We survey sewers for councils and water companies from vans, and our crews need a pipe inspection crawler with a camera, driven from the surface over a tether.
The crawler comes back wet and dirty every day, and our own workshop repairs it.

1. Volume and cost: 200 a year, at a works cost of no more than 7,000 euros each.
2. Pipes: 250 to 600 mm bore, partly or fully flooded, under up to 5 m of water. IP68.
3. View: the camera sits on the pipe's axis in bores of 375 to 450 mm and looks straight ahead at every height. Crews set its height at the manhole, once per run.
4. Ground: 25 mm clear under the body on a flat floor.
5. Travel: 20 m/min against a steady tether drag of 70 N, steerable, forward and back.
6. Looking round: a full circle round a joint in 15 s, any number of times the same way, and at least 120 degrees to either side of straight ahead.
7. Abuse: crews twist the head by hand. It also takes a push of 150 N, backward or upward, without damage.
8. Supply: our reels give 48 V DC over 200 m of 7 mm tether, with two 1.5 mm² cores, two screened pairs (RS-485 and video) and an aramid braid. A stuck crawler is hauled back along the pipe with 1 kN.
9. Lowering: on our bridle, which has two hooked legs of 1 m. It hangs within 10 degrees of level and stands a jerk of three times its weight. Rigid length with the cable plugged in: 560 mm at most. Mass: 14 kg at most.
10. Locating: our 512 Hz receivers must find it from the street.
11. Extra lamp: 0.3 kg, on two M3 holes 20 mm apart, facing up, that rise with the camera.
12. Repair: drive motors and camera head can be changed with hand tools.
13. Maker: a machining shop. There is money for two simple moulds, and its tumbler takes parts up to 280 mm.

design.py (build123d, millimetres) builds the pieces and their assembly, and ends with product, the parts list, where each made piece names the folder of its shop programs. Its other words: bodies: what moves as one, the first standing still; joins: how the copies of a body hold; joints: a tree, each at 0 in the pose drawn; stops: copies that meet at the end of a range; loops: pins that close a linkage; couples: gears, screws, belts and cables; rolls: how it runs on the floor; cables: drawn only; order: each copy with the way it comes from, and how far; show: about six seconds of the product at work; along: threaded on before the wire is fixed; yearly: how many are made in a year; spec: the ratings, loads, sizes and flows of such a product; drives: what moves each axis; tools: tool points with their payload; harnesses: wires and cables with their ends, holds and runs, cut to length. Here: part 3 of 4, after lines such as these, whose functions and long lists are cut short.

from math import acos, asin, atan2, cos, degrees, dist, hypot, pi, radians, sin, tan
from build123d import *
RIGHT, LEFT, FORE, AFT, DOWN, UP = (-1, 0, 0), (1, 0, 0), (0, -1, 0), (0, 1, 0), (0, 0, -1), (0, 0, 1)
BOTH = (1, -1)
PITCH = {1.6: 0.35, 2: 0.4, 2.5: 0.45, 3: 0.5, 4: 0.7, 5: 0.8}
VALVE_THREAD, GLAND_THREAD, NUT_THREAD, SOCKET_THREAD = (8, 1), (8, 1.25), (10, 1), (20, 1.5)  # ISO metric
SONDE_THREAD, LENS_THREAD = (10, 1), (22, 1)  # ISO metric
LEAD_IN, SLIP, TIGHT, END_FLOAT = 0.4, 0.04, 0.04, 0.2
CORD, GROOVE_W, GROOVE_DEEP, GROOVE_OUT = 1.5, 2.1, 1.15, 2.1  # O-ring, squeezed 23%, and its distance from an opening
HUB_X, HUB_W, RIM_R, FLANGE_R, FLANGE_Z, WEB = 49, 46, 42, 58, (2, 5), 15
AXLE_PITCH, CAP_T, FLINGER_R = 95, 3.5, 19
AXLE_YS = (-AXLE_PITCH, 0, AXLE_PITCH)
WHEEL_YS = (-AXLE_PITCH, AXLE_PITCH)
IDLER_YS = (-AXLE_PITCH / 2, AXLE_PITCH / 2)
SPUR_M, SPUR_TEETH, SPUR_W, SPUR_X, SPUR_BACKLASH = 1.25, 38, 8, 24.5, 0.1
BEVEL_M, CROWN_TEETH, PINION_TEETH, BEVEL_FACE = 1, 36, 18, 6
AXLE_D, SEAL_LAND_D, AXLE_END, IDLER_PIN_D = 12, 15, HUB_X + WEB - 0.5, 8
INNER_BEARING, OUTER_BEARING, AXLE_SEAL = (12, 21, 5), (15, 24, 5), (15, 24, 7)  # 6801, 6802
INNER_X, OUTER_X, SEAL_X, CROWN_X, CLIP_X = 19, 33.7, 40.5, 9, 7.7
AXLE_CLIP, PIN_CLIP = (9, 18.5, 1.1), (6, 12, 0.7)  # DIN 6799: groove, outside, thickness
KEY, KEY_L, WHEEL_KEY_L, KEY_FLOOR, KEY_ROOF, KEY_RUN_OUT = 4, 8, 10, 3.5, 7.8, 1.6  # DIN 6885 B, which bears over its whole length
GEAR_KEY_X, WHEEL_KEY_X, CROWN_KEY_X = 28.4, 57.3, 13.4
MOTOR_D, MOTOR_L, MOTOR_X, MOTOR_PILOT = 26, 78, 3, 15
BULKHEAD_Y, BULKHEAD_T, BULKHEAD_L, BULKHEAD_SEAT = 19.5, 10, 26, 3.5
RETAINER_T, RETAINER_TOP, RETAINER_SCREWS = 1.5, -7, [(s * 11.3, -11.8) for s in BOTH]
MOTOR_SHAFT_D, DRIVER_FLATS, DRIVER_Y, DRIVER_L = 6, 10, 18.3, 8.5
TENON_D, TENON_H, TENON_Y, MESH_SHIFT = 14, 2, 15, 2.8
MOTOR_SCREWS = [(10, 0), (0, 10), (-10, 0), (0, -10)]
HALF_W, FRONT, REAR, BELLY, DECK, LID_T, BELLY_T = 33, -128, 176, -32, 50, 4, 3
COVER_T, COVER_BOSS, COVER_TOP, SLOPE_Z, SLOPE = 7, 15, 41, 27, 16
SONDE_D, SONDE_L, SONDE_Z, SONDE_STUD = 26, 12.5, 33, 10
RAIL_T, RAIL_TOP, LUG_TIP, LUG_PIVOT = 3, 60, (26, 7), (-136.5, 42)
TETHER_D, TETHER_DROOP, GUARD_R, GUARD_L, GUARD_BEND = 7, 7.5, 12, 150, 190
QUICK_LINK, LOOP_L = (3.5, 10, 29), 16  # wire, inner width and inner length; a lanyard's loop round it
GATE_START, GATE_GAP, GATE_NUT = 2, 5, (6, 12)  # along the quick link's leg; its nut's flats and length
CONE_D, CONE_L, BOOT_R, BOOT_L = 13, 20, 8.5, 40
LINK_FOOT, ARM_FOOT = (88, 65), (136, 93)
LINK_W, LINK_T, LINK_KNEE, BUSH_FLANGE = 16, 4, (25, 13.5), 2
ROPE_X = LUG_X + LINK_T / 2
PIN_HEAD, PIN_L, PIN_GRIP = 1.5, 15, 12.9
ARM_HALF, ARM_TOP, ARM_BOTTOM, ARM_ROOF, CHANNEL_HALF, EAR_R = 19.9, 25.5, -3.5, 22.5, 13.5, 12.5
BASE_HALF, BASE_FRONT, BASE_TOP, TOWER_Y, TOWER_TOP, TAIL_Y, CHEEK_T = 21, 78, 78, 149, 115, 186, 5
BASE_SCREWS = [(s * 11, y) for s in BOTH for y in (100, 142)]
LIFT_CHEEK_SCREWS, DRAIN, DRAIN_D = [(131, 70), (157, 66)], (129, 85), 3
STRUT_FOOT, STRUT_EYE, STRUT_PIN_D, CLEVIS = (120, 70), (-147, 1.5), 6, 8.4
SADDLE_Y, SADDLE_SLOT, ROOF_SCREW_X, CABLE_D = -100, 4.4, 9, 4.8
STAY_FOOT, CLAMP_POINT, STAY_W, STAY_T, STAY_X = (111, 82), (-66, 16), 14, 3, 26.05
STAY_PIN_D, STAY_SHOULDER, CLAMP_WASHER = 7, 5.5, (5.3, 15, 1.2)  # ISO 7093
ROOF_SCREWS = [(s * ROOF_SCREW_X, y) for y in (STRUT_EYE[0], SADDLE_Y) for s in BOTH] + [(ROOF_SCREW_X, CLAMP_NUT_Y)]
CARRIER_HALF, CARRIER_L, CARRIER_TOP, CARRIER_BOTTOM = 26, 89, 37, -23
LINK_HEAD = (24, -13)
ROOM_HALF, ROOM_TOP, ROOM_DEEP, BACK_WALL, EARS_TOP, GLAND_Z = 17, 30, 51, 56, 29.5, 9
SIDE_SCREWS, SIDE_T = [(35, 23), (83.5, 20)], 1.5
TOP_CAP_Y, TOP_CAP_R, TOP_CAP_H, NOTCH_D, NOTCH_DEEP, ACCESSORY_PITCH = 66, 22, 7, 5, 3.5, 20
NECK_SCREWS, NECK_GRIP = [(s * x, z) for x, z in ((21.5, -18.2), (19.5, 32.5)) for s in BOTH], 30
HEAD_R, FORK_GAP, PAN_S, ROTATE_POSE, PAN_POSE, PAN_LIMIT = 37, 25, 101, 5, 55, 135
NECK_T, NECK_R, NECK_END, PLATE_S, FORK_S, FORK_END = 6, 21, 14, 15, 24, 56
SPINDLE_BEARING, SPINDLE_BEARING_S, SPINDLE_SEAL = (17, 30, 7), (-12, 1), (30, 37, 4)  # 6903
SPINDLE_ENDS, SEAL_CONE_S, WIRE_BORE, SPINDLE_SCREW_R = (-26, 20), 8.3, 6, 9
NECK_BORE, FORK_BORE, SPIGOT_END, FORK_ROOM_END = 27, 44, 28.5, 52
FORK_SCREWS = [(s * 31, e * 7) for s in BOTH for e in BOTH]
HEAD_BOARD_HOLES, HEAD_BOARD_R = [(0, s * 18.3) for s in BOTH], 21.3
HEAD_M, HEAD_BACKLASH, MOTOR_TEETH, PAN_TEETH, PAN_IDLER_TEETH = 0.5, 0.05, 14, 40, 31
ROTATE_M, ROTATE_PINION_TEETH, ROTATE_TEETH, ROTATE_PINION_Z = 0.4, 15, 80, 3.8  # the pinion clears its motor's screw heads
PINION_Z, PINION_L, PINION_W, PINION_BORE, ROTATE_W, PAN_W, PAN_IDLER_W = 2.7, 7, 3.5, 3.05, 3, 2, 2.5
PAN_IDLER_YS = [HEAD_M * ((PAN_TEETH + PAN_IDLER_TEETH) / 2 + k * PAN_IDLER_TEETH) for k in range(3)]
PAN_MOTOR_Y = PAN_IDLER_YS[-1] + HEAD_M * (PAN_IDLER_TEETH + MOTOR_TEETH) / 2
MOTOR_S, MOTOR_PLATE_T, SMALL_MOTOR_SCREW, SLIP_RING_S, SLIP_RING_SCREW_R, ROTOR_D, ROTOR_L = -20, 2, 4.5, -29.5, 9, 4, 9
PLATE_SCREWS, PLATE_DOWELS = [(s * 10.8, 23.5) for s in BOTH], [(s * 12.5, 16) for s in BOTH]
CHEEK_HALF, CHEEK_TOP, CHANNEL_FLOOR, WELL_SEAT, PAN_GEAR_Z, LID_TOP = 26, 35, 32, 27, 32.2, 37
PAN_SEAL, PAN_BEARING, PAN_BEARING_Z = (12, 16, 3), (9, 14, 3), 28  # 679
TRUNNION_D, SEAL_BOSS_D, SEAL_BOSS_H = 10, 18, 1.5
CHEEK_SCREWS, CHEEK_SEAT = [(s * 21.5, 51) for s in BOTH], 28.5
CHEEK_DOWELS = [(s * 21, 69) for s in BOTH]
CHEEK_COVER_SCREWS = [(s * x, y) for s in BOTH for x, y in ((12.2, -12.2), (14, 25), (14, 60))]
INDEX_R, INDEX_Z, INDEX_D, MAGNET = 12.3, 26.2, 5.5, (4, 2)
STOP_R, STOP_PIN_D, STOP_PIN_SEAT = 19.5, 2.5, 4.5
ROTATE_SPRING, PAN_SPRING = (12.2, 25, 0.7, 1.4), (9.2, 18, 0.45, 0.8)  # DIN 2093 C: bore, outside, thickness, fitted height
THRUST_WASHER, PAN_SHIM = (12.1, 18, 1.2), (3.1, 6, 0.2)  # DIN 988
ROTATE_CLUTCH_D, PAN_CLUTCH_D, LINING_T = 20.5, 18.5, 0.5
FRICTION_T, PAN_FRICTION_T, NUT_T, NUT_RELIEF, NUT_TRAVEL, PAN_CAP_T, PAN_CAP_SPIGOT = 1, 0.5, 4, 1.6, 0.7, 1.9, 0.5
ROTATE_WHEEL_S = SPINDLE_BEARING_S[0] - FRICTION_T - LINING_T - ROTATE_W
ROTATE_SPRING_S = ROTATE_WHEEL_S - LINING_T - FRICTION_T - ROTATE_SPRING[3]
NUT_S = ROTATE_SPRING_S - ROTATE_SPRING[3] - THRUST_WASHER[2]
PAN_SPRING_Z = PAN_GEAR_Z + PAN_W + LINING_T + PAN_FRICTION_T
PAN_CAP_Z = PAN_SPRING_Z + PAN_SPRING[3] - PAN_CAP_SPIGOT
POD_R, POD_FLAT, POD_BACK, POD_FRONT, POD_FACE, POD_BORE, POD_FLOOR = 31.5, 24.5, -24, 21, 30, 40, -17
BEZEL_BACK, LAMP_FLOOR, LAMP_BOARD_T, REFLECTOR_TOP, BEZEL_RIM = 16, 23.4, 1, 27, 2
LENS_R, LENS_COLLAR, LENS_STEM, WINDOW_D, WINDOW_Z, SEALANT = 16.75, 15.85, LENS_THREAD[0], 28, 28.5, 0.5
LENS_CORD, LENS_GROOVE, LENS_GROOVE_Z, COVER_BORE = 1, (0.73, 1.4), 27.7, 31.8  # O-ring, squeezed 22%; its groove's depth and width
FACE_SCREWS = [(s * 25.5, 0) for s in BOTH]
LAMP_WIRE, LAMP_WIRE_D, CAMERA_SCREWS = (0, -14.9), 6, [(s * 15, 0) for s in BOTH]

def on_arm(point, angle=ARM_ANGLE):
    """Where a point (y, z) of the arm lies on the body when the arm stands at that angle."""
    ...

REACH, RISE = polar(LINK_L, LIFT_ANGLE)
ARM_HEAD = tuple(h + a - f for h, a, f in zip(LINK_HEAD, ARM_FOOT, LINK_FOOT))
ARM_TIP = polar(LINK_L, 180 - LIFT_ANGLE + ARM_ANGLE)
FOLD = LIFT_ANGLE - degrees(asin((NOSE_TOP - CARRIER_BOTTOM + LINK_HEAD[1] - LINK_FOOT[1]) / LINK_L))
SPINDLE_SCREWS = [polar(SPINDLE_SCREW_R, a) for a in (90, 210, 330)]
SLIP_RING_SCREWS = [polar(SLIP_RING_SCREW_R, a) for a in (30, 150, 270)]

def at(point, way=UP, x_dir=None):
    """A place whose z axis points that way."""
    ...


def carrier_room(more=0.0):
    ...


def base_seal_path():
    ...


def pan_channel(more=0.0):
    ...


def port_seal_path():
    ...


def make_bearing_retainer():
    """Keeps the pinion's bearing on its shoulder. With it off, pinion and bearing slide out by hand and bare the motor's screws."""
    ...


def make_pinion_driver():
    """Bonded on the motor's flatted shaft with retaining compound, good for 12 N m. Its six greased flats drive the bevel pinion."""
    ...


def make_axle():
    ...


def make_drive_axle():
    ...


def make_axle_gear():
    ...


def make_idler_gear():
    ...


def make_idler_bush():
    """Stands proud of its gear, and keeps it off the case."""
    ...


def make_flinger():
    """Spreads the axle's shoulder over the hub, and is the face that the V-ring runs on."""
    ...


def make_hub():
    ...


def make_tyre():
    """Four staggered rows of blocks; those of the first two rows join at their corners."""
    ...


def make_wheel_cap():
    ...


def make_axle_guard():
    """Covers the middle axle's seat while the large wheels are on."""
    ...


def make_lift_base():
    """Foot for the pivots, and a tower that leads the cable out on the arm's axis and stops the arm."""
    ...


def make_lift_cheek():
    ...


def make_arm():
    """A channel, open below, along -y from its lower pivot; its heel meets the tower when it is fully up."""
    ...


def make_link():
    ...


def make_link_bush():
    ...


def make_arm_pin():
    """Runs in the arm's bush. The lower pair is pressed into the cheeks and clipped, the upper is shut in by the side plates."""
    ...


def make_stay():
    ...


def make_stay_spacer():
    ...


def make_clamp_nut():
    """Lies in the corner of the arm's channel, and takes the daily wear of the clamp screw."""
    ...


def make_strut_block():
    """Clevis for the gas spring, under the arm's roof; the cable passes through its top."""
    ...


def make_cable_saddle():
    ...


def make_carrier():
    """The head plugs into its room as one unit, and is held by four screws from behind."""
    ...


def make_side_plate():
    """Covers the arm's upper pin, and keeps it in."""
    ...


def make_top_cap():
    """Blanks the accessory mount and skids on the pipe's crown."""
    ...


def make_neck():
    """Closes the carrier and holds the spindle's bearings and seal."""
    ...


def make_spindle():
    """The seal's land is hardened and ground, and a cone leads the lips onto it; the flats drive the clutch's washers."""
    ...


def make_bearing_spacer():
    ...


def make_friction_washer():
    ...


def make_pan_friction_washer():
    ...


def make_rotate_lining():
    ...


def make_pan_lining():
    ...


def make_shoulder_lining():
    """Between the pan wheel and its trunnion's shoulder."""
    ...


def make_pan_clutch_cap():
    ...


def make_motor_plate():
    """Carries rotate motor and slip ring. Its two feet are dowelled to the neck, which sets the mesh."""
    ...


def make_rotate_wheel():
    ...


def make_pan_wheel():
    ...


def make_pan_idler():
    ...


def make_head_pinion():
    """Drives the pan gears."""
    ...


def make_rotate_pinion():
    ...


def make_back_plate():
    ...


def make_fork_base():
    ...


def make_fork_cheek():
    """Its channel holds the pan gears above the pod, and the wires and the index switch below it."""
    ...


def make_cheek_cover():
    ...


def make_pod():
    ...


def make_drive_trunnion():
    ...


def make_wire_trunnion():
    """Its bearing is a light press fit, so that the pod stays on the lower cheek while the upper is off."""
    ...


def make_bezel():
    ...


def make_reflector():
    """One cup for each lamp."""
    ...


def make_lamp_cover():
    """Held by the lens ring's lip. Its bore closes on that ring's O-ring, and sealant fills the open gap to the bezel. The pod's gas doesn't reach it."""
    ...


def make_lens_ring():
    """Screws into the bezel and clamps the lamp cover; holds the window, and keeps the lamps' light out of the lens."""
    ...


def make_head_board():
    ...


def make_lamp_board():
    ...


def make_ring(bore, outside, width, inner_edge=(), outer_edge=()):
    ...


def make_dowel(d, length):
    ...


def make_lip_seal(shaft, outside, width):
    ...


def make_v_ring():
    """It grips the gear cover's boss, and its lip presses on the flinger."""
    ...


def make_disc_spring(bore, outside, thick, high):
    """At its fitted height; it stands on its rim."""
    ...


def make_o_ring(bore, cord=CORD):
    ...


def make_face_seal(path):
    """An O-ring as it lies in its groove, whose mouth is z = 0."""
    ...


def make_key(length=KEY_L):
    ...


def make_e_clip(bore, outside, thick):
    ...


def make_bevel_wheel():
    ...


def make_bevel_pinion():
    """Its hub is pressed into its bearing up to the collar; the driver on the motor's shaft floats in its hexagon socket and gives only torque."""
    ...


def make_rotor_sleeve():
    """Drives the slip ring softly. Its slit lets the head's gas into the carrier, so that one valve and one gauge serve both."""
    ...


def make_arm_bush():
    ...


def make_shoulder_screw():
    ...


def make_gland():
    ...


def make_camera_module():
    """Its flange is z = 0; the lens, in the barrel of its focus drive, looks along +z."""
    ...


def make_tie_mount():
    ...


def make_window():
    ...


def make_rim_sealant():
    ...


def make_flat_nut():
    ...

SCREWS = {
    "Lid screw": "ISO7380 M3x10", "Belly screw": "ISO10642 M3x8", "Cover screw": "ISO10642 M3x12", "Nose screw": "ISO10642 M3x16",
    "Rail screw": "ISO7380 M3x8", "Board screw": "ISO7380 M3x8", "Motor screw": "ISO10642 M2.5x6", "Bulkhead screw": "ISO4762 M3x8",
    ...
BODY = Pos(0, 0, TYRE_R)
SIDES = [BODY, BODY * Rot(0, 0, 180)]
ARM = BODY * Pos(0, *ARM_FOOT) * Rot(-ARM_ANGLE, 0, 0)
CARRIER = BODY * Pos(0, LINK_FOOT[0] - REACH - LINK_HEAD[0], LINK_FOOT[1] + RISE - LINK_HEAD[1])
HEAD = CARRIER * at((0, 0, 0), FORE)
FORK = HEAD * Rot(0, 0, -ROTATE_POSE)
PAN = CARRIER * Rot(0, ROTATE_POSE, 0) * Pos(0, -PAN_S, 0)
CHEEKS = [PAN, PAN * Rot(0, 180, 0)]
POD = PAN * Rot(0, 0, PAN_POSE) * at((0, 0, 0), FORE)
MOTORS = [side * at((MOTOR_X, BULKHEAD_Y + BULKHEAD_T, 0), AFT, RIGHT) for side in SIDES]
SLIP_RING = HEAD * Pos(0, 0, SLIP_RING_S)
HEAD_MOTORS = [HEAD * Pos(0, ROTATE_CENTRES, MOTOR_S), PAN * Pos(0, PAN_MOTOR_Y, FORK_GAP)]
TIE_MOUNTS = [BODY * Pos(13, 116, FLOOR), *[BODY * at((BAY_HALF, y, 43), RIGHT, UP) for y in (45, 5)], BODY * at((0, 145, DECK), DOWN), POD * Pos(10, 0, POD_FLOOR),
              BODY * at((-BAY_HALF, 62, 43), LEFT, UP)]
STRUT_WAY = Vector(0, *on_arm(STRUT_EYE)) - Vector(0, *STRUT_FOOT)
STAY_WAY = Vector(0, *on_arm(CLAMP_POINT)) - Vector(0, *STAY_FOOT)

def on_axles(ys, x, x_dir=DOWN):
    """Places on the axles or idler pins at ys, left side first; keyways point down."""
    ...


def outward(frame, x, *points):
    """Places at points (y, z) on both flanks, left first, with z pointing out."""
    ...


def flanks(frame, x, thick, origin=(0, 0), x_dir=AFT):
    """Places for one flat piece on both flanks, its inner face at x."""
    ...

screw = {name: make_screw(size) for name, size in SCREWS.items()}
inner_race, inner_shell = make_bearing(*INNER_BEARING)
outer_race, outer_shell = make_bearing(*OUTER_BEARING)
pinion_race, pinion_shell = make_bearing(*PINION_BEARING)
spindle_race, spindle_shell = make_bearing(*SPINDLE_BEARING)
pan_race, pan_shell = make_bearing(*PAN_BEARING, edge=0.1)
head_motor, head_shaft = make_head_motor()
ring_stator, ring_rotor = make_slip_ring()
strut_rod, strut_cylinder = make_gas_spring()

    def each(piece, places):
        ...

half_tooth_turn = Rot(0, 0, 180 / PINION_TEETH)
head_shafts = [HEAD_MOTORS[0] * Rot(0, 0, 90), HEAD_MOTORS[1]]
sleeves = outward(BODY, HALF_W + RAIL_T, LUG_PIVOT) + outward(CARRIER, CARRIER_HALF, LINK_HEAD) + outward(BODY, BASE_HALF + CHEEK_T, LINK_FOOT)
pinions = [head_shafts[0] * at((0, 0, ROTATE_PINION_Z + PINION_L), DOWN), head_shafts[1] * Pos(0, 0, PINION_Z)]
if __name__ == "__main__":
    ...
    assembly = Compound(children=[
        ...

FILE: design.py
        *each(make_bearing_retainer(), [m * Pos(0, 0, -BULKHEAD_T - RETAINER_T) for m in MOTORS]),  # Bearing retainer
        *each(screw["Retainer screw"], [m * at((x, y, -BULKHEAD_T - RETAINER_T), DOWN) for m in MOTORS for x, y in RETAINER_SCREWS]),  # Retainer screw
        *each(make_pinion_driver(), [m * Pos(0, 0, DRIVER_Y - BULKHEAD_Y - BULKHEAD_T) * half_tooth_turn for m in MOTORS]),  # Pinion driver
        *each(pinion_race, [m * Pos(0, 0, -BULKHEAD_T) for m in MOTORS]),  # Pinion bearing inner
        *each(pinion_shell, [m * Pos(0, 0, -BULKHEAD_T) for m in MOTORS]),  # Pinion bearing outer
        *each(make_bevel_pinion(), [m * Pos(0, 0, -BULKHEAD_Y - BULKHEAD_T) * half_tooth_turn for m in MOTORS]),  # Bevel pinion
        *each(make_bevel_wheel(), on_axles([0], MOTOR_X)),  # Bevel wheel
        *each(make_e_clip(*AXLE_CLIP), on_axles([0], CLIP_X, UP)),  # Axle clip
        *each(make_drive_axle(), on_axles([0], 0)),  # Drive axle
        *each(make_axle(), on_axles(WHEEL_YS, 0)),  # Axle
        *each(make_axle_gear(), on_axles(AXLE_YS, SPUR_X)),  # Axle gear
        *each(make_key(), on_axles(AXLE_YS, GEAR_KEY_X)),  # Gear key
        *each(make_key(WHEEL_KEY_L), on_axles(WHEEL_YS, WHEEL_KEY_X)),  # Wheel key
        *each(make_key(), on_axles([0], CROWN_KEY_X)),  # Bevel key
        *each(inner_race, on_axles(AXLE_YS, INNER_X)),  # Chassis bearing inner
        *each(inner_shell, on_axles(AXLE_YS, INNER_X)),  # Chassis bearing outer
        *each(outer_race, on_axles(AXLE_YS, OUTER_X)),  # Cover bearing inner
        *each(outer_shell, on_axles(AXLE_YS, OUTER_X)),  # Cover bearing outer
        *each(make_lip_seal(*AXLE_SEAL), on_axles(AXLE_YS, SEAL_X)),  # Axle seal
        *each(make_v_ring(), on_axles(AXLE_YS, HALF_W + COVER_T)),  # V-ring
        *each(make_flinger(), on_axles(AXLE_YS, HUB_X)),  # Flinger
        *each(make_idler_gear(), on_axles(IDLER_YS, SPUR_X, AFT)),  # Idler gear
        *each(make_idler_bush(), on_axles(IDLER_YS, SPUR_X - 0.3)),  # Idler bush
        *each(make_dowel(IDLER_PIN_D, 18), on_axles(IDLER_YS, 18.5)),  # Idler pin
        *each(make_hub(), on_axles(WHEEL_YS, HUB_X)),  # Hub
        *each(make_tyre(), on_axles(WHEEL_YS, HUB_X)),  # Tyre
        *each(make_axle_guard(), on_axles([0], HUB_X)),  # Axle guard
        *each(make_wheel_cap(), on_axles(AXLE_YS, HUB_X + WEB)),  # Wheel cap
        *each(screw["Wheel screw"], on_axles(AXLE_YS, HUB_X + WEB + CAP_T)),  # Wheel screw

        BODY * make_lift_base(),  # Lift base-1
        BODY * Pos(0, 0, DECK + LID_T) * Rot(0, 180, 0) * make_face_seal(base_seal_path()),  # Base seal-1
        *each(screw["Base screw"], [BODY * at((x, y, DECK), DOWN) for x, y in BASE_SCREWS]),  # Base screw
        *each(make_lift_cheek(), flanks(BODY, BASE_HALF, CHEEK_T)),  # Lift cheek
        *each(screw["Lift cheek screw"], outward(BODY, BASE_HALF + CHEEK_T, *LIFT_CHEEK_SCREWS)),  # Lift cheek screw
        ARM * make_arm(),  # Arm-1
        *each(make_arm_bush(), outward(ARM, ARM_HALF, (0, 0), ARM_TIP)),  # Arm bush
        *each(make_arm_pin(), outward(BODY, BASE_HALF + CHEEK_T, ARM_FOOT) + outward(CARRIER, CARRIER_HALF - PIN_HEAD, ARM_HEAD)),  # Arm pin
        *each(make_e_clip(*PIN_CLIP), outward(BODY, BASE_HALF + CHEEK_T - PIN_GRIP - PIN_CLIP[2], ARM_FOOT)),  # Pin clip
        *each(make_link(), flanks(BODY, CARRIER_HALF + END_FLOAT + BUSH_FLANGE, LINK_T, LINK_FOOT, (0, -REACH, RISE))),  # Link
        *each(make_link_bush(), [p * Pos(0, 0, END_FLOAT) for p in sleeves[2:] + sleeves[:2]]),  # Link bush
        ARM * Pos(0, STRUT_EYE[0], 0) * make_strut_block(),  # Strut block-1
        ARM * Pos(0, SADDLE_Y, ARM_ROOF) * make_cable_saddle(),  # Cable saddle-1
        ARM * make_clamp_nut(),  # Clamp nut-1
        *each(screw["Roof screw"], [ARM * Pos(x, y, ARM_TOP) for x, y in ROOF_SCREWS]),  # Roof screw
        BODY * at((0, *STRUT_FOOT), tuple(STRUT_WAY)) * strut_rod,  # Gas strut rod-1
        BODY * at((0, *on_arm(STRUT_EYE)), tuple(-STRUT_WAY)) * strut_cylinder,  # Gas strut cylinder-1
        BODY * at((-20, *STRUT_FOOT), LEFT) * make_dowel(STRUT_PIN_D, 40),  # Strut foot pin-1
        ARM * at((-13, *STRUT_EYE), LEFT) * make_dowel(STRUT_PIN_D, 26),  # Strut head pin-1
        BODY * at((STAY_X, *STAY_FOOT), LEFT, tuple(STAY_WAY)) * make_stay(),  # Stay-1
        BODY * at((BASE_HALF + CHEEK_T, *STAY_FOOT), LEFT) * make_shoulder_screw(),  # Stay screw-1
        ARM * at((ARM_HALF, *CLAMP_POINT), LEFT) * make_stay_spacer(),  # Stay spacer-1
        ARM * at((STAY_X + STAY_T, *CLAMP_POINT), LEFT) * make_ring(*CLAMP_WASHER),  # Clamp washer-1
        ARM * at((STAY_X + STAY_T + CLAMP_WASHER[2], *CLAMP_POINT), LEFT) * screw["Clamp screw"],  # Clamp screw-1
        *each(make_gland(), [BODY * at((0, TOWER_Y, ARM_FOOT[1]), FORE), CARRIER * at((0, BACK_WALL, GLAND_Z), AFT)]),  # Gland

        CARRIER * make_carrier(),  # Carrier-1
        *each(make_side_plate(), flanks(CARRIER, CARRIER_HALF, SIDE_T)),  # Side plate
        *each(screw["Side plate screw"], outward(CARRIER, CARRIER_HALF + SIDE_T, *SIDE_SCREWS)),  # Side plate screw
        CARRIER * Pos(0, TOP_CAP_Y, CARRIER_TOP) * make_top_cap(),  # Top cap-1
        *each(screw["Top cap screw"], [CARRIER * Pos(s * ACCESSORY_PITCH / 2, TOP_CAP_Y, CARRIER_TOP + TOP_CAP_H) for s in BOTH]),  # Top cap screw
        HEAD * make_neck(),  # Neck-1
        HEAD * make_face_seal(carrier_room(GROOVE_OUT)),  # Neck seal-1
        *each(screw["Neck screw"], [HEAD * at((x, y, -NECK_GRIP), DOWN) for x, y in NECK_SCREWS]),  # Neck screw
        FORK * make_spindle(),  # Spindle-1
        *each(spindle_race, [HEAD * Pos(0, 0, s) for s in SPINDLE_BEARING_S]),  # Spindle bearing inner
        *each(spindle_shell, [HEAD * Pos(0, 0, s) for s in SPINDLE_BEARING_S]),  # Spindle bearing outer
        HEAD * Pos(0, 0, SPINDLE_BEARING_S[0] + SPINDLE_BEARING[2]) * make_bearing_spacer(),  # Bearing spacer-1
        HEAD * Pos(0, 0, NECK_END - SPINDLE_SEAL[2]) * make_lip_seal(*SPINDLE_SEAL),  # Spindle seal-1
        *each(make_friction_washer(), [FORK * Pos(0, 0, ROTATE_WHEEL_S + s) for s in (ROTATE_W + LINING_T, -LINING_T - FRICTION_T)]),  # Friction washer
        *each(make_rotate_lining(), [FORK * Pos(0, 0, ROTATE_WHEEL_S + s) for s in (ROTATE_W, -LINING_T)]),  # Rotate lining
        HEAD * Pos(0, 0, ROTATE_WHEEL_S) * make_rotate_wheel(),  # Rotate wheel-1
        *each(make_disc_spring(*ROTATE_SPRING), [HEAD * at((0, 0, ROTATE_SPRING_S), way) for way in (UP, DOWN)]),  # Rotate clutch washer
        HEAD * Pos(0, 0, NUT_S) * make_ring(*THRUST_WASHER),  # Thrust washer-1
        HEAD * Pos(0, 0, NUT_S - NUT_T) * make_flat_nut(),  # Clutch nut-1
        HEAD * make_motor_plate(),  # Motor plate-1
        *each(make_dowel(3, 8), [HEAD * Pos(x, y, SPINDLE_BEARING_S[0] - 3) for x, y in PLATE_DOWELS]),  # Motor plate dowel
        *each(screw["Motor plate screw"], [SLIP_RING * at((x, y, 0), DOWN) for x, y in PLATE_SCREWS]),  # Motor plate screw
        *each(head_motor, HEAD_MOTORS),  # Head motor
        *each(head_shaft, head_shafts),  # Head motor shaft
        pinions[0] * make_rotate_pinion(),  # Rotate pinion-1
        pinions[1] * make_head_pinion(),  # Head pinion-1
        *each(screw["Head motor screw"], [m * Pos(s * SMALL_MOTOR_SCREW, 0, MOTOR_PLATE_T) for m in HEAD_MOTORS for s in BOTH]),  # Head motor screw
        SLIP_RING * ring_stator,  # Slip ring stator-1
        SLIP_RING * ring_rotor,  # Slip ring rotor-1
        HEAD * Pos(0, 0, SPINDLE_ENDS[0]) * make_rotor_sleeve(),  # Rotor sleeve-1
        *each(screw["Slip ring screw"], [SLIP_RING * at((x, y, -2), DOWN) for x, y in SLIP_RING_SCREWS]),  # Slip ring screw

        FORK * make_back_plate(),  # Back plate-1
        FORK * Pos(0, 0, SPINDLE_ENDS[1] - 1.4 - GROOVE_W / 2) * make_o_ring(29.5),  # Spindle O-ring-1
        *each(screw["Spindle screw"], [FORK * Pos(x, y, SPIGOT_END - 3.5) for x, y in SPINDLE_SCREWS]),  # Spindle screw
        FORK * Pos(0, 0, SPIGOT_END + 0.3) * make_head_board(),  # Head board-1
        *each(make_ring(2.2, 5, 0.3), [FORK * Pos(x, y, SPIGOT_END) for x, y in HEAD_BOARD_HOLES]),  # Head board washer
        *each(screw["Head board screw"], [FORK * Pos(x, y, SPIGOT_END + 1.3) for x, y in HEAD_BOARD_HOLES]),  # Head board screw
        FORK * make_fork_base(),  # Fork base-1
        FORK * Pos(0, 0, FORK_S + 1 + GROOVE_W / 2) * make_o_ring(41.5),  # Fork O-ring-1
        *each(screw["Fork screw"], [FORK * at((x, y, PLATE_S + 3), DOWN) for x, y in FORK_SCREWS]),  # Fork screw
        *each(make_dowel(3, 8), [c * Pos(x, y, FORK_GAP - 5) for c in CHEEKS for x, y in CHEEK_DOWELS]),  # Cheek dowel
        *each(make_fork_cheek(), CHEEKS),  # Fork cheek
        *each(make_face_seal(port_seal_path()), [c * Pos(0, 0, FORK_GAP) * Rot(0, 180, 0) for c in CHEEKS]),  # Port seal
        *each(screw["Cheek screw"], [c * Pos(x, y, CHEEK_SEAT) for c in CHEEKS for x, y in CHEEK_SCREWS]),  # Cheek screw
        *each(make_cheek_cover(), CHEEKS),  # Cheek cover
        *each(make_face_seal(pan_channel(GROOVE_OUT)), [c * Pos(0, 0, CHEEK_TOP) for c in CHEEKS]),  # Cheek seal
        *each(screw["Cheek cover screw"], [c * Pos(x, y, LID_TOP) for c in CHEEKS for x, y in CHEEK_COVER_SCREWS]),  # Cheek cover screw
        *each(pan_race, [c * Pos(0, 0, PAN_BEARING_Z) for c in CHEEKS]),  # Pan bearing inner
        *each(pan_shell, [c * Pos(0, 0, PAN_BEARING_Z) for c in CHEEKS]),  # Pan bearing outer
        *each(make_lip_seal(*PAN_SEAL), [c * Pos(0, 0, FORK_GAP - SEAL_BOSS_H) for c in CHEEKS]),  # Pan seal
        *each(make_pan_idler(), [PAN * Pos(0, y, PAN_GEAR_Z) * Rot(0, 0, 90) for y in PAN_IDLER_YS]),  # Pan idler
        *each(make_dowel(3, 6), [PAN * Pos(0, y, CHANNEL_FLOOR - 3.3) for y in PAN_IDLER_YS]),  # Pan idler pin
        PAN * Pos(0, 0, PAN_GEAR_Z - LINING_T) * make_shoulder_lining(),  # Shoulder lining-1
        PAN * Pos(0, 0, PAN_GEAR_Z) * make_pan_wheel(),  # Pan wheel-1
        PAN * Pos(0, 0, PAN_GEAR_Z + PAN_W) * make_pan_lining(),  # Pan lining-1
        PAN * Pos(0, 0, PAN_SPRING_Z - PAN_FRICTION_T) * make_pan_friction_washer(),  # Pan friction washer-1
        PAN * Pos(0, 0, PAN_CAP_Z - PAN_SHIM[2]) * make_ring(*PAN_SHIM),  # Pan shim-1
        PAN * Pos(0, 0, PAN_SPRING_Z) * make_disc_spring(*PAN_SPRING),  # Pan clutch washer-1
        PAN * Pos(0, 0, PAN_CAP_Z) * make_pan_clutch_cap(),  # Pan clutch cap-1
        PAN * Pos(0, 0, PAN_CAP_Z + PAN_CAP_T) * screw["Pan clutch screw"],  # Pan clutch screw-1
        CHEEKS[1] * Pos(0, INDEX_R, INDEX_Z) * make_dowel(5.2, 3),  # Index switch-1

        POD * make_pod(),  # Pod-1
        CHEEKS[0] * make_drive_trunnion(),  # Drive trunnion-1
        CHEEKS[1] * make_wire_trunnion(),  # Wire trunnion-1
        POD * at((0, POD_FLAT - STOP_PIN_SEAT, -STOP_R), AFT) * make_dowel(STOP_PIN_D, 6),  # Stop pin-1
        POD * at((0, -POD_FLAT, -INDEX_R), AFT) * make_dowel(*MAGNET),  # Index magnet-1
        POD * make_bezel(),  # Bezel-1
        POD * Pos(0, 0, BEZEL_BACK + 1.5 + GROOVE_W / 2) * make_o_ring(37.5),  # Bezel O-ring-1
        POD * Pos(0, 0, LAMP_FLOOR) * make_lamp_board(),  # Lamp board-1
        POD * Pos(0, 0, LAMP_FLOOR + LAMP_BOARD_T) * make_reflector(),  # Reflector-1
        POD * Pos(0, 0, REFLECTOR_TOP) * make_lamp_cover(),  # Lamp cover-1
        POD * Pos(0, 0, REFLECTOR_TOP) * make_rim_sealant(),  # Rim sealant-1
        POD * Pos(0, 0, LENS_GROOVE_Z + LENS_GROOVE[1] / 2) * make_o_ring(30, LENS_CORD),  # Lens O-ring-1
        POD * Pos(*LAMP_WIRE, BEZEL_BACK) * make_ring(1.4, LAMP_WIRE_D, LAMP_FLOOR - BEZEL_BACK),  # Lamp wire potting-1
        POD * make_lens_ring(),  # Lens ring-1
        POD * Pos(0, 0, WINDOW_Z) * make_window(),  # Window-1
        *each(screw["Face screw"], [POD * Pos(x, y, REFLECTOR_TOP) for x, y in FACE_SCREWS]),  # Face screw
        POD * Pos(0, 0, BEZEL_BACK) * make_camera_module(),  # Camera module-1
        *each(screw["Camera screw"], [POD * at((x, y, BEZEL_BACK - 2), DOWN) for x, y in CAMERA_SCREWS]),  # Camera screw
        *each(make_tie_mount(), TIE_MOUNTS),  # Tie mount
        CHEEKS[1] * Pos(0, PAN_MOTOR_Y, FORK_GAP - 1) * make_ring(2.5, 4, 4),  # Grommet-1
    ])


# Pieces

ALUMINIUM, STAINLESS, BRASS, GEAR_STEEL, ACETAL = "aluminium 6061-T6", "stainless steel 316", "brass C360", "alloy steel 42CrMo4", "acetal (POM)"
MADE = {
    (ALUMINIUM, "aluminium"): ["Chassis", "Bulkhead", "Hub", "Axle guard", "Lift base", "Lift cheek", "Arm", "Strut block", "Cable saddle", "Carrier",
                               "Side plate", "Neck", "Motor plate", "Back plate", "Fork base", "Fork cheek", "Cheek cover", "Pod", "Bezel", "Reflector"],
    (ALUMINIUM, "black anodised"): ["Deck lid", "Side rail", "Rope guide", "Stay", "Lens ring"],
    (STAINLESS, "stainless steel"): ["Belly plate", "Lowering lug", "Tether anchor", "Flinger", "Wheel cap", "Link", "Pivot sleeve", "Arm pin",
                                     "Stay spacer", "Bearing spacer", "Pan clutch cap", "Drive trunnion", "Wire trunnion", "Bearing retainer", "Haul eye"],
    ("stainless steel 420", "stainless steel"): ["Axle", "Drive axle", "Spindle"],
    ("stainless spring steel 301", "stainless steel"): ["Friction washer", "Pan friction washer"],
    (BRASS, "nickel"): ["Gear cover"],
    (BRASS, "brass"): ["Rotate wheel", "Pan wheel", "Pan idler"],
    (GEAR_STEEL, "steel"): ["Axle gear", "Idler gear", "Head pinion", "Rotate pinion", "Pinion driver"],
    ("phosphor bronze", "bronze"): ["Idler bush", "Clamp nut"],
    (ACETAL, "black plastic"): ["Top cap"],
    (ACETAL, "white plastic"): ["Rotate lining", "Pan lining", "Shoulder lining"],
    (ACETAL, "#27357f plastic"): ["Link bush"],
    (ACETAL, "#e4e4dc plastic"): ["Nose"],
    ("PC", "clear"): ["Lamp cover"],
    ("rubber NBR", "black rubber"): ["Tyre", "Cover seal"],
    ("FR4", "green plastic"): ["Power board", "Control board", "Head board"],
    ("FR4", "yellow plastic"): ["Lamp board"],
}


def thread(size, start, end, male=True):
    d, pitch = size if isinstance(size, tuple) else (size, PITCH[size])
    return {"male": male, "d": d, "pitch": pitch, "from": start, "to": end}


def unit(name, material="stainless steel", finish=None, grams=None, threads=None):
    words = {"bought": name, "material": material, "finish": finish or material, "grams": grams, "threads": threads}
    return {word: value for word, value in words.items() if value}


def seal(name):
    return unit(name, "rubber NBR", "black rubber")


DRIVE_MOTOR = "DC gear motor 26 mm, 24 V 23 W, 2.3 ohm, 62:1, 120 rpm, 1.5 N m, with a steel planetary head for 4.5 N m peak"
HEAD_MOTOR = "DC gear motor N20 with magnetic encoder, 12 V 3 W, 380:1, 26 rpm, 0.25 N m"
CAPSULE = "capsule slip ring 12.5 mm with flange, 6 tracks 2 A"
GAS_SPRING = "stainless gas spring 6/15 with eyes, stroke 25, 120 N"
BOUGHT = {
    **{name: {"bought": size, "finish": "stainless steel"} for name, size in SCREWS.items()},
    **{f"{where} bearing {ring}": {"bought": f"BEARING {size}"} for where, size in (("Chassis", 6801), ("Cover", 6802), ("Spindle", 6903)) for ring in ("inner", "outer")},
    **{f"Pan bearing {ring}": unit("ball bearing 679 C3, 9 x 14 x 3") for ring in ("inner", "outer")},
    **{f"Pinion bearing {ring}": unit("double-row angular contact ball bearing 3803-2RS, 17 x 26 x 7", "steel") for ring in ("inner", "outer")},
    **{f"{where} key": unit(f"parallel key DIN 6885 B 4x4x{KEY_L}", "steel C45", "steel") for where in ("Gear", "Bevel")},
    "Wheel key": unit(f"parallel key DIN 6885 B 4x4x{WHEEL_KEY_L}"),
    **{name: {"bought": size, "finish": "stainless steel"} for name, size in {
        "Idler pin": "ISO2338 8x18", "Strut foot pin": "ISO2338 6x40", "Strut head pin": "ISO2338 6x26", "Pan idler pin": "ISO2338 3x6",
        "Stop pin": "ISO2338 2.5x6", "Cheek dowel": "ISO2338 3x8", "Motor plate dowel": "ISO2338 3x8", "Axle clip": "DIN6799 9", "Pin clip": "DIN6799 6"}.items()},
    **{name: {"bought": size} for name, size in {
        "Head board washer": "NYLON M2", "Nose seal": "ORING 13x1.5", "Spindle O-ring": "ORING 29.5x1.5", "Fork O-ring": "ORING 41.5x1.5", "Bezel O-ring": "ORING 37.5x1.5",
        "Lens O-ring": "ORING 30x1"}.items()},
    **{name: seal(f"O-ring NBR {bore} x 1.5") for name, bore in {
        "Lid seal": 208, "Belly seal": 161, "Base seal": 74, "Neck seal": 50, "Port seal": 19, "Cheek seal": 61}.items()},
    "Axle seal": seal("pressure-rated rotary lip seal NBR 15 x 24 x 7 with dust lip, 5 bar"),
    "V-ring": seal("V-ring seal NBR VS-28"),
    "Spindle seal": seal("pressure-rated double-acting rotary lip seal NBR 30 x 37 x 4, 3 bar"),
    "Pan seal": seal("pressure-rated double-acting rotary lip seal NBR 12 x 16 x 3, 3 bar"),
    "Rim sealant": unit("clear self-levelling polyurethane sealant", "polyurethane", "clear"),
    **{f"{where} potting": unit("epoxy potting resin", "epoxy", "black plastic") for where in ("Anchor", "Lamp wire")},
    "Rope stop": unit("swaged stop sleeve for 2 mm wire rope, 4 x 8"),
    "Lanyard ferrule": unit("swaged oval ferrule for 2 mm wire rope"),
    **{name: unit("quick link 3.5 mm with screw gate, opening 5, working load 220 kg") for name in ("Quick link", "Quick link gate")},
    "Brake resistor": unit("thick-film power resistor LTO100, 10 ohm, in an insulated TO-247 case", "ceramic", "black plastic", 3.5),
    "Clamp washer": unit("large washer 5.3 x 15 x 1.2"),
    "Drive motor": unit(DRIVE_MOTOR, "steel", grams=245, threads=[thread(2.5, (x, y, 0), (x, y, 5), False) for x, y in MOTOR_SCREWS]),
    "Drive motor shaft": unit(DRIVE_MOTOR, "steel", grams=4.5),
    "Head motor": unit(HEAD_MOTOR, "steel", grams=12, threads=[thread(1.6, (s * SMALL_MOTOR_SCREW, 0, 0), (s * SMALL_MOTOR_SCREW, 0, -3), False) for s in BOTH]),
    "Head motor shaft": unit(HEAD_MOTOR, "steel", grams=0.8),
    "Bevel pinion": unit("hardened bevel gear, module 1, 18 teeth, ground hub 17 k6, hexagon socket 10", "steel"),
    "Bevel wheel": unit("hardened bevel gear, module 1, 36 teeth, bore 12 with keyway", "steel"),
    "Board spacer": unit("nylon spacer 3.2 x 6 x 3", "PA6", "white plastic"),
    "Arm bush": unit("flanged polymer bush 8 x 10 x 7.5", ACETAL, "dark grey plastic"),
    "Gas strut rod": unit(GAS_SPRING, grams=22),
    "Gas strut cylinder": unit(GAS_SPRING, finish="black paint", grams=45),
    "Stay screw": unit("shoulder screw M4, shoulder 5.5 x 3.2", threads=[thread(4, (0, 0, 0), (0, 0, -5))]),
    "Gland": unit("cable gland M8x1.25 IP68 for 3.5 to 5 mm", "brass", "nickel", threads=[thread(GLAND_THREAD, (0, 0, 0), (0, 0, -5))]),
    "Fill valve": unit("flush fill valve M8x1 with seal and cap", "brass", "nickel", threads=[thread(VALVE_THREAD, (0, 0, 0), (0, 0, -6))]),
    "Tether socket": unit("sealed bulkhead socket, 7 pins 5 A, M20x1.5", grams=45, threads=[thread(SOCKET_THREAD, (0, 0, 0), (0, 0, -10)), thread((22, 1), (0, 0, 4), (0, 0, 16))]),
    "Tether plug": unit("keyed cable plug with locking ring, 7 pins 5 A", grams=85, threads=[thread((22, 1), (0, 0, 6), (0, 0, 16), False)]),
    **{name: unit(f"tapered rubber cable boot for {TETHER_D} mm, {length} long", "rubber NBR", "#1c46c8 plastic") for name, length in (("Bend guard", GUARD_L), ("Anchor boot", BOOT_L))},
    "Sonde coil": unit("512 Hz locating coil on a ferrite drum, potted, with a sealed M10x1 stud, 24 V 1 W", "copper", "black plastic", 34,
                       [thread(SONDE_THREAD, (0, 0, 0), (0, 0, -SONDE_STUD))]),
    "Slip ring stator": unit(CAPSULE, "plastic", "black plastic", 7),
    "Slip ring rotor": unit(CAPSULE, "plastic", "black plastic", 2),
    "Rotor sleeve": unit("silicone tube 4 x 6, cut to 5.5 and slit", "silicone", "black rubber"),
    "Rotate clutch washer": unit("disc spring washer 25 x 12.2 x 0.7, free height 1.6"),
    "Pan clutch washer": unit("disc spring washer 18 x 9.2 x 0.45, free height 1.05"),
    "Thrust washer": unit("support washer DIN 988 S 12 x 18 x 1.2"),
    "Pan shim": unit("shim washer DIN 988 3 x 6 x 0.2"),
    "Clutch nut": unit("flat nut M10x1, 17 x 4", threads=[thread(NUT_THREAD, (0, 0, 0), (0, 0, NUT_T), False)]),
    "Camera module": unit("colour autofocus camera module 22 x 22, 10 mm to infinity, with a balanced 100 ohm video line driver, 12 V 1.5 W", "plastic", "black plastic", 16),
    "Index switch": unit("potted Hall switch with three leads, 3.3 V 0.01 W", "plastic", "black plastic", 0.2),
    "Index magnet": unit("epoxy-coated neodymium magnet 4 x 2", "steel", "black plastic", 0.2),
    "Tie mount": unit("adhesive cable tie mount 10 x 10", "PA6", "white plastic"),
    "Grommet": unit("silicone cable sleeve 2.5 x 4, cut to 4", "silicone", "black rubber"),
    "Window": unit("sapphire window 28 x 2", "glass", "clear"),
}
PIECES = {**{name: {"folder": name.lower().replace(" ", "_"), "material": material, "finish": finish} for (material, finish), names in MADE.items() for name in names}, **BOUGHT}


# Bodies, joins and joints

def copies(name, first, last=None):
    return [f"{name}-{k}" for k in range(first, (last or first) + 1)]


def numbered(k, *names):
    return [f"{name}-{k}" for name in names]


def spot(frame, *point):
    """A point of that frame, in the product's."""
    return [round(v, 3) for v in (frame * Pos(*point)).position]


def heading(frame, way):
    return [round(v, 5) for v in (frame * Pos(*way)).position - frame.position]


def hinge(name, on, moves, point, axis=LEFT, **words):
    return {"name": name, "type": "hinge", "on": on, "moves": moves, "at": point, "axis": axis, **words}


def put(what, way=None, travel=25):
    step = {"put": [what] if isinstance(what, str) else what}
    return {**step, "from": way, "travel": travel} if way else step


def group(name, *steps):
    return {"group": name, "steps": list(steps)}


def bearing(where, *ks):
    return [f"{where} bearing {ring}-{k}" for k in ks for ring in ("inner", "outer")]


bodies, joins, joints, couples, drives, drive_steps, motor_steps, wheel_steps, wheels = {"chassis": ["Chassis-1"]}, [], [], [], [], [], [], [], []
for n, (side, frame, out, inward, ends) in enumerate((("left", SIDES[0], LEFT, RIGHT, ("front", "rear")), ("right", SIDES[1], RIGHT, LEFT, ("rear", "front"))), 1):
    drive, cover, middle, row = f"{side} drive", f"Gear cover-{n}", 3 * n - 1, range(3 * n - 2, 3 * n + 1)
    shafts = dict(zip(row, (f"Axle-{2 * n - 1}", f"Drive axle-{n}", f"Axle-{2 * n}")))
    on_shaft = lambda k: [shafts[k], *numbered(k, "Axle gear", "Gear key", "Chassis bearing inner", "Cover bearing inner", "Flinger", "Wheel cap", "Wheel screw")]
    bodies[f"{side} middle axle"] = on_shaft(middle) + numbered(n, "Bevel wheel", "Bevel key", "Axle clip", "Axle guard")
    bodies[f"{side} motor shaft"] = numbered(n, "Drive motor shaft", "Pinion driver", "Bevel pinion", "Pinion bearing inner")
    joints += [hinge(f"{side} middle axle", "chassis", f"{side} middle axle", spot(frame, SPUR_X, 0, 0)),
               hinge(f"{side} motor", "chassis", f"{side} motor shaft", spot(MOTORS[n - 1], 0, 0, 0), AFT)]
    couples.append({"follows": f"{side} motor", "drive": f"{side} middle axle", "ratio": -CROWN_TEETH / PINION_TEETH, "between": numbered(n, "Bevel pinion", "Bevel wheel")})
    drives.append({"joint": drive, "by": numbered(n, "Drive motor", "Drive motor shaft"), "rated": 2.7, "peak": 8, "speed": 360})
    joins += [[f"Bevel pinion-{n}", f"Pinion bearing inner-{n}", "press"], [f"Pinion driver-{n}", f"Drive motor shaft-{n}", "glue"], [f"Axle clip-{n}", f"Drive axle-{n}", "snap"]]
    drive_steps += [put(bearing("Chassis", *row), out), put(copies("Idler pin", 2 * n - 1, 2 * n), out)]
    for k in row:
        joins += [[f"Chassis bearing outer-{k}", "Chassis-1", "press"], [f"Cover bearing outer-{k}", cover, "press"],
                  [f"Axle seal-{k}", cover, "press"], [f"V-ring-{k}", cover, "press"]]
        drive_steps += [group(f"axle {k}", put(shafts[k]), put(f"Gear key-{k}", DOWN), put(f"Axle gear-{k}", inward, 30)), put(f"@axle {k}", out, 35)]
    for place, k, w in zip(ends, (middle - 1, middle + 1), (2 * n - 1, 2 * n)):
        idler, wheel, way = f"{side} {place} idler", f"{side} {place} wheel", k - middle
        bodies[idler], bodies[wheel] = numbered(w, "Idler gear", "Idler bush"), on_shaft(k) + numbered(w, "Wheel key", "Hub", "Tyre")
        turn = drive if place == "front" else wheel
        joints += [hinge(turn, "chassis", wheel, spot(frame, SPUR_X, way * AXLE_PITCH, 0)), hinge(idler, "chassis", idler, spot(frame, SPUR_X, way * AXLE_PITCH / 2, 0))]
        train = [(turn, f"Axle gear-{k}"), (idler, f"Idler gear-{w}"), (f"{side} middle axle", f"Axle gear-{middle}")][::1 if place == "front" else -1]
        meshes = [{"follows": b[0], "drive": a[0], "ratio": -1, "between": [b[1], a[1]]} for a, b in zip(train, train[1:])]
        couples = meshes + couples if place == "front" else couples + meshes
        joins += [[f"Idler pin-{w}", "Chassis-1", "press"], [f"Idler bush-{w}", f"Idler gear-{w}", "press"], [f"Tyre-{w}", f"Hub-{w}", "overmould"]]
        wheels.append([turn, f"Tyre-{w}"])
        drive_steps += [group(idler, put(f"Idler gear-{w}"), put(f"Idler bush-{w}", out)), put(f"@{idler}", out, 45)]
        # The tyre is cured on its hub in the mould, and isn't pushed on
        wheel_steps += [put(f"Wheel key-{w}", DOWN, 10), group(wheel, put(f"Hub-{w}"), put(f"Tyre-{w}", out, 50)), put(f"@{wheel}", out)]
    drive_steps += [put(f"Cover seal-{n}", out, 35), group(f"{side} cover", put(cover), put(bearing("Cover", *row), inward)), put(f"@{side} cover", out, 35),
                    put(copies("Cover screw", 10 * n - 9, 10 * n), out), *[put([f"{name}-{k}" for k in row], out, 30) for name in ("Axle seal", "V-ring", "Flinger")],
                    put(f"Bevel key-{n}", DOWN, 40), {"put": [f"Bevel wheel-{n}"], "path": [[13 * inward[0], 0, 0], [0, 0, -55]]}, put(f"Axle clip-{n}", DOWN, 45)]
    nose_way = heading(frame, FORE)
    motor_steps += [group(f"{side} motor", put(numbered(n, "Drive motor", "Drive motor shaft")), put(f"Pinion driver-{n}", nose_way), put(f"Bulkhead-{n}", nose_way, 35),
                          put(copies("Motor screw", 4 * n - 3, 4 * n), nose_way),
                          group(f"{side} pinion", put(bearing("Pinion", n)), put(f"Bevel pinion-{n}", nose_way)), put(f"@{side} pinion", nose_way),
                          put(f"Bearing retainer-{n}", nose_way), put(copies("Retainer screw", 2 * n - 1, 2 * n), nose_way)),
                    {"put": [f"@{side} motor"], "path": [[MESH_SHIFT * inward[0], 0, 0], [0, 0, -55]]},
                    put(copies("Bulkhead screw", 4 * n - 3, 4 * n), UP, 45)]
    wheel_steps += [put(f"Axle guard-{n}", out), put(copies("Wheel cap", row[0], row[-1]), out, 45), put(copies("Wheel screw", row[0], row[-1]), out, 50)]

bodies |= {
    **{f"lug {k}": [f"Lowering lug-{k}", f"Link bush-{k + 4}", f"Rope stop-{5 * k - 4}"] for k in (1, 2)},
    "arm": ["Arm-1", "Strut block-1", "Cable saddle-1", "Strut head pin-1", "Stay spacer-1", "Clamp washer-1", "Clamp nut-1", *copies("Roof screw", 1, 5), *copies("Arm bush", 1, 4)],
    "left link": ["Link-1", "Link bush-1", "Link bush-3"], "right link": ["Link-2", "Link bush-2", "Link bush-4"],
    "strut rod": ["Gas strut rod-1"], "strut cylinder": ["Gas strut cylinder-1"], "stay": ["Stay-1"], "clamp screw": ["Clamp screw-1"],
    "carrier": [*numbered(1, "Carrier", "Top cap", "Neck", "Neck seal", "Spindle seal", "Motor plate", "Head motor", "Slip ring stator"), "Gland-2",
                *[c for name in ("Side plate", "Top cap screw", "Spindle bearing outer", "Motor plate dowel", "Motor plate screw", "Head motor screw", "Pivot screw") for c in copies(name, 1, 2)],
                *copies("Side plate screw", 1, 4), *copies("Neck screw", 1, 4), *copies("Slip ring screw", 1, 3), *copies("Arm pin", 3, 4), *copies("Pivot sleeve", 3, 4)],
    "rotate pinion": numbered(1, "Head motor shaft", "Rotate pinion"),
    "fork": [*numbered(1, "Fork base", "Spindle", "Bearing spacer", "Rotate wheel", "Thrust washer", "Clutch nut", "Slip ring rotor", "Rotor sleeve", "Index switch",
                       "Back plate", "Spindle O-ring", "Fork O-ring", "Head board", "Grommet"), "Head motor-2", *copies("Head motor screw", 3, 4),
             *[c for name in ("Spindle bearing inner", "Head board washer", "Head board screw", "Fork cheek", "Port seal", "Cheek cover", "Cheek seal",
                              "Pan bearing outer", "Pan seal", "Friction washer", "Rotate lining", "Rotate clutch washer") for c in copies(name, 1, 2)],
             *copies("Spindle screw", 1, 3), *copies("Pan idler pin", 1, 3), *copies("Fork screw", 1, 4), *copies("Cheek screw", 1, 4),
             *copies("Cheek dowel", 1, 4), *copies("Cheek cover screw", 1, 12)],
    "pan pinion": ["Head motor shaft-2", "Head pinion-1"],
    **{f"pan idler {k}": [f"Pan idler-{k}"] for k in (1, 2, 3)},
    "pod": [*numbered(1, "Pod", "Drive trunnion", "Wire trunnion", "Stop pin", "Bezel", "Bezel O-ring", "Lamp board", "Reflector", "Lamp cover", "Lens ring",
                      "Rim sealant", "Lens O-ring", "Lamp wire potting", "Window", "Camera module", "Index magnet",
                      "Shoulder lining", "Pan wheel", "Pan lining", "Pan friction washer", "Pan clutch washer", "Pan shim", "Pan clutch cap", "Pan clutch screw"),
            "Fill valve-2", "Tie mount-5", *[c for name in ("Face screw", "Camera screw", "Pan bearing inner") for c in copies(name, 1, 2)]],
}

# The trunnions go in with retaining compound, which seals their seats; only the press fit is listed
PRESSED = {
    "Arm-1": copies("Arm bush", 1, 4), "Lift cheek-1": ["Arm pin-1"], "Lift cheek-2": ["Arm pin-2"],
    "Link-1": ["Link bush-1", "Link bush-3"], "Link-2": ["Link bush-2", "Link bush-4"], "Lowering lug-1": ["Link bush-5"], "Lowering lug-2": ["Link bush-6"],
    "Tether plug-1": ["Bend guard-1"], "Tether anchor-1": ["Anchor boot-1"], "Rotor sleeve-1": ["Spindle-1", "Slip ring rotor-1"],
    "Neck-1": ["Spindle seal-1", *copies("Spindle bearing outer", 1, 2), *copies("Motor plate dowel", 1, 2)], "Fork base-1": copies("Cheek dowel", 1, 4),
    "Fork cheek-1": ["Pan bearing outer-1", "Pan seal-1", *copies("Pan idler pin", 1, 3)], "Fork cheek-2": ["Pan bearing outer-2", "Pan seal-2"],
    "Pod-1": ["Drive trunnion-1", "Wire trunnion-1", "Stop pin-1"], "Wire trunnion-1": ["Pan bearing inner-2"],
}
# Glue is polyurethane sealant round the lamp cover and in the lens ring's thread, silicone at the grommet, thermal adhesive on the lamp board,
# epoxy at window, magnet and index switch, and anaerobic compound on the motors' flatted shafts and the clutch nut's thread.
# Every screw but the lift clamp's has threadlocker too, which no join lists
BONDED = {"Tether anchor-1": ["Anchor potting-1"], "Fork cheek-2": ["Grommet-1", "Index switch-1"],
          "Head motor shaft-1": ["Rotate pinion-1"], "Head motor shaft-2": ["Head pinion-1"], "Spindle-1": ["Clutch nut-1"],
          "Bezel-1": numbered(1, "Lamp board", "Lens ring", "Rim sealant", "Lamp wire potting"), "Lamp board-1": ["Reflector-1"],
          "Lamp cover-1": ["Rim sealant-1"], "Lens ring-1": ["Window-1"],
          "Chassis-1": [*copies("Tie mount", 1, 3), "Tie mount-6"], "Deck lid-1": ["Tie mount-4"], "Pod-1": ["Tie mount-5", "Index magnet-1"]}
joins += [[copy, host, how] for how, table in (("press", PRESSED), ("glue", BONDED)) for host, held in table.items() for copy in held]
joins += [[f"Pin clip-{k}", f"Arm pin-{k}", "snap"] for k in (1, 2)]
joins += [[f"Quick link-{k}", f"Haul eye-{k}", "linked"] for k in (1, 2)]

PAN_UP, PAN_DOWN, LOOK, LOOK_BACK = heading(PAN, UP), heading(PAN, DOWN), heading(POD, UP), heading(POD, DOWN)
joints += [
    hinge("lift", "chassis", "arm", spot(ARM, 0, 0, 0), RIGHT, range=[-round(FOLD, 2), 0], after={"lift clamp": 180}, holds_by=["Clamp washer-1", "Stay-1"]),
    # Half a turn frees the stay; turned on, the screw comes out
    {"name": "lift clamp", "type": "screw", "on": "arm", "moves": "clamp screw", "at": spot(ARM, ARM_HALF, *CLAMP_POINT), "axis": LEFT, "pitch": PITCH[5], "range": [0, 180]},
    hinge("level", "arm", "carrier", spot(CARRIER, 0, *ARM_HEAD)),
    hinge("left link", "chassis", "left link", spot(BODY, 30, *LINK_FOOT)),
    hinge("right link", "chassis", "right link", spot(BODY, -30, *LINK_FOOT)),
    hinge("stay", "chassis", "stay", spot(BODY, STAY_X, *STAY_FOOT)),
    hinge("strut foot", "chassis", "strut rod", spot(BODY, 0, *STRUT_FOOT)),
    {"name": "strut", "type": "slide", "on": "strut rod", "moves": "strut cylinder", "at": spot(BODY, 0, *STRUT_FOOT), "axis": list(STRUT_WAY.normalized()), "range": [-20, 0]},
    *[hinge(f"lug {k}", "chassis", f"lug {k}", spot(BODY, s * ROPE_X, *LUG_PIVOT), slack=True) for k, s in enumerate(BOTH, 1)],
    hinge("rotate", "carrier", "fork", spot(HEAD, 0, 0, 0), FORE),
    hinge("rotate motor", "carrier", "rotate pinion", spot(HEAD_MOTORS[0], 0, 0, 0), FORE),
    hinge("pan", "fork", "pod", spot(PAN, 0, 0, 0), PAN_UP, range=[-PAN_LIMIT - PAN_POSE, PAN_LIMIT - PAN_POSE]),
    *[hinge(f"pan idler {k}", "fork", f"pan idler {k}", spot(PAN, 0, y, PAN_GEAR_Z), PAN_UP) for k, y in enumerate(PAN_IDLER_YS, 1)],
    hinge("pan motor", "fork", "pan pinion", spot(HEAD_MOTORS[1], 0, 0, 0), PAN_UP),
]
loops = [
    {"between": ["left link", "carrier"], "at": spot(CARRIER, 30, *LINK_HEAD), "axis": LEFT},
    {"between": ["right link", "carrier"], "at": spot(CARRIER, -30, *LINK_HEAD), "axis": LEFT},
    {"between": ["strut cylinder", "arm"], "at": spot(ARM, 0, *STRUT_EYE), "axis": LEFT},
    {"between": ["stay", "arm"], "at": spot(ARM, STAY_X, *CLAMP_POINT), "axis": LEFT, "type": "slot", "along": list(STAY_WAY.normalized())},
]
couples += [
    {"follows": "rotate motor", "drive": "rotate", "ratio": -ROTATE_TEETH / ROTATE_PINION_TEETH, "between": ["Rotate pinion-1", "Rotate wheel-1"]},
    {"follows": "pan idler 1", "drive": "pan", "ratio": -PAN_TEETH / PAN_IDLER_TEETH, "between": ["Pan idler-1", "Pan wheel-1"]},
    *[{"follows": f"pan idler {k + 1}", "drive": f"pan idler {k}", "ratio": -1, "between": [f"Pan idler-{k + 1}", f"Pan idler-{k}"]} for k in (1, 2)],
    {"follows": "pan motor", "drive": "pan idler 3", "ratio": -PAN_IDLER_TEETH / MOTOR_TEETH, "between": ["Head pinion-1", "Pan idler-3"]},
]
drives += [{"joint": "rotate", "by": numbered(1, "Head motor", "Head motor shaft"), "rated": 0.6, "peak": 1, "speed": 29},
           {"joint": "pan", "by": numbered(2, "Head motor", "Head motor shaft"), "rated": 0.25, "peak": 0.38, "speed": 40}]


# Order of assembly

def quick_link_steps(k, link):
    """Its open gate goes over the eye; then it is swung aft, and the gate is screwed shut."""
    turn = {"at": spot(link, 0, 0, sum(QUICK_LINK[:2]) / 2), "axis": heading(link, AFT), "angle": 90}
    return [{"put": [f"Quick link-{k}"], "turn": turn, "path": [heading(link, (-GATE_START - GATE_GAP / 2, 0, 0)), heading(link, (0, 0, 30))]},
            put(f"Quick link gate-{k}", heading(link, UP), GATE_START + GATE_GAP)]


ROOF_UP, ROOF_DOWN = heading(ARM, UP), heading(ARM, DOWN)
pod_steps = [
    put("Pod-1"), put(["Drive trunnion-1", "Stop pin-1"], PAN_UP), put(["Wire trunnion-1", "Index magnet-1"], PAN_DOWN), put("Fill valve-2", LOOK_BACK), put("Tie mount-5", LOOK, 50),
    group("bezel", put("Bezel-1"), group("lamps", put("Lamp board-1"), put("Reflector-1", LOOK)), put("@lamps", LOOK),
          put("Lamp cover-1", LOOK), group("lens ring", put("Lens ring-1"), put("Lens O-ring-1", LOOK_BACK)), put("@lens ring", LOOK), put("Window-1", LOOK),
          {"put": ["Rim sealant-1", "Lamp wire potting-1"], "in_place": "poured"},
          put("Bezel O-ring-1", LOOK_BACK), put("Camera module-1", LOOK_BACK), put(copies("Camera screw", 1, 2), LOOK_BACK)),
    put("@bezel", LOOK), put(copies("Face screw", 1, 2), LOOK),
]
fork_steps = [
    put("Fork base-1"), put(copies("Cheek dowel", 1, 2), PAN_UP), put(copies("Cheek dowel", 3, 4), PAN_DOWN),
    group("lower cheek", put("Fork cheek-2"), put(bearing("Pan", 2), PAN_UP), put(["Pan seal-2", "Port seal-2", "Grommet-1"], PAN_UP), put("Index switch-1", PAN_DOWN)),
    put("@lower cheek", PAN_DOWN), put(copies("Cheek screw", 3, 4), PAN_DOWN),
    group("pod", *pod_steps), put("@pod", PAN_UP, 70),
    group("upper cheek", put("Fork cheek-1"), put(bearing("Pan", 1), PAN_DOWN), put(["Pan seal-1", "Port seal-1"], PAN_DOWN), put(copies("Pan idler pin", 1, 3), PAN_UP),
          put(numbered(2, "Head motor", "Head motor shaft"), PAN_DOWN), put(copies("Head motor screw", 3, 4), PAN_UP), put("Head pinion-1", PAN_UP)),
    put("@upper cheek", PAN_UP, 45), put(copies("Cheek screw", 1, 2), PAN_UP),
    *[put(c, PAN_UP) for c in copies("Pan idler", 1, 3) + numbered(1, "Shoulder lining", "Pan wheel", "Pan lining", "Pan friction washer", "Pan clutch washer", "Pan shim",
                                                                   "Pan clutch cap", "Pan clutch screw")],
    *[put(c, way) for k, way in ((1, PAN_UP), (2, PAN_DOWN)) for c in (*numbered(k, "Cheek seal", "Cheek cover"), copies("Cheek cover screw", 6 * k - 5, 6 * k))],
]
neck_steps = [
    put("Neck-1"), put(bearing("Spindle", 2), FORE), put("Bearing spacer-1", AFT), put(bearing("Spindle", 1), AFT), put("Spindle seal-1", FORE), put("Spindle-1", FORE, 35),
    *[put(c, AFT) for c in ("Friction washer-1", "Rotate lining-1", "Rotate wheel-1", "Rotate lining-2", "Friction washer-2", *copies("Rotate clutch washer", 1, 2),
                            "Thrust washer-1", "Clutch nut-1", "Rotor sleeve-1")],
    put(copies("Motor plate dowel", 1, 2), AFT),
    group("motor plate", put("Motor plate-1"), put(numbered(1, "Head motor", "Head motor shaft"), AFT), put(copies("Head motor screw", 1, 2), FORE), put("Rotate pinion-1", FORE),
          put(numbered(1, "Slip ring stator", "Slip ring rotor"), AFT, 45), put(copies("Slip ring screw", 1, 3), AFT, 40)),
    put("@motor plate", AFT), put(copies("Motor plate screw", 1, 2), AFT, 55),
]
lift_steps = [
    put("Lift base-1"), put("Gland-1", FORE, 85), put("Base seal-1", DOWN), put("Deck lid-1", DOWN), put([*copies("Base screw", 1, 4), "Tie mount-4"], DOWN),
    put(numbered(1, "Gas strut rod", "Gas strut cylinder"), UP, 60), put("Strut foot pin-1", LEFT, 50),
    put("Strut block-1", ROOF_UP), put("Strut head pin-1", LEFT, 35),
    group("arm", put("Arm-1"), put(copies("Arm bush", 1, 2), LEFT), put(copies("Arm bush", 3, 4), RIGHT)), put("@arm", UP, 60), put(copies("Roof screw", 1, 2), ROOF_UP),
    *[put(c, way) for k, way in ((1, LEFT), (2, RIGHT)) for c in (f"Lift cheek-{k}", copies("Lift cheek screw", 2 * k - 1, 2 * k), f"Arm pin-{k}")],
    put(copies("Pin clip", 1, 2), FORE, 40),
    group("carrier", put("Carrier-1"), put("Gland-2", AFT, 45), put("Top cap-1", UP), put(copies("Top cap screw", 1, 2), UP)), put("@carrier", FORE, 50),
    *[put(c, way) for k, way in ((1, LEFT), (2, RIGHT)) for c in (f"Arm pin-{k + 2}", f"Side plate-{k}", copies("Side plate screw", 2 * k - 1, 2 * k))],
    {"put": ["Cable saddle-1"], "path": [[4 * v for v in ROOF_DOWN], [60 * v for v in heading(ARM, AFT)], [23 * v for v in ROOF_DOWN], [45, 0, 0]]},
    {"put": ["Clamp nut-1"], "path": [[30 * v for v in heading(ARM, AFT)], [27 * v for v in ROOF_DOWN], [45, 0, 0]]},
    put(copies("Roof screw", 3, 5), ROOF_UP),
]
head_steps = [
    *neck_steps,
    group("back plate", put("Back plate-1"), put("Spindle O-ring-1", AFT), put("Fork O-ring-1", FORE)), put("@back plate", FORE), put(copies("Spindle screw", 1, 3), FORE),
    put(copies("Head board washer", 1, 2), FORE), put("Head board-1", FORE), put(copies("Head board screw", 1, 2), FORE),
    group("fork", *fork_steps), put("@fork", FORE), put(copies("Fork screw", 1, 4), AFT, 20),
]
link_steps = [
    *[step for k, way, back in ((1, LEFT, RIGHT), (2, RIGHT, LEFT)) for step in (
        group(f"link {k}", put(f"Link-{k}"), put([f"Link bush-{k}", f"Link bush-{k + 2}"], back)), put(f"@link {k}", way),
        put([f"Pivot sleeve-{k + 2}", f"Pivot sleeve-{k + 4}"], way), put([f"Pivot screw-{k}", f"Foot pivot screw-{k}"], way))],
    *[put(c, LEFT) for c in numbered(1, "Stay spacer", "Stay", "Stay screw", "Clamp washer", "Clamp screw")],
]
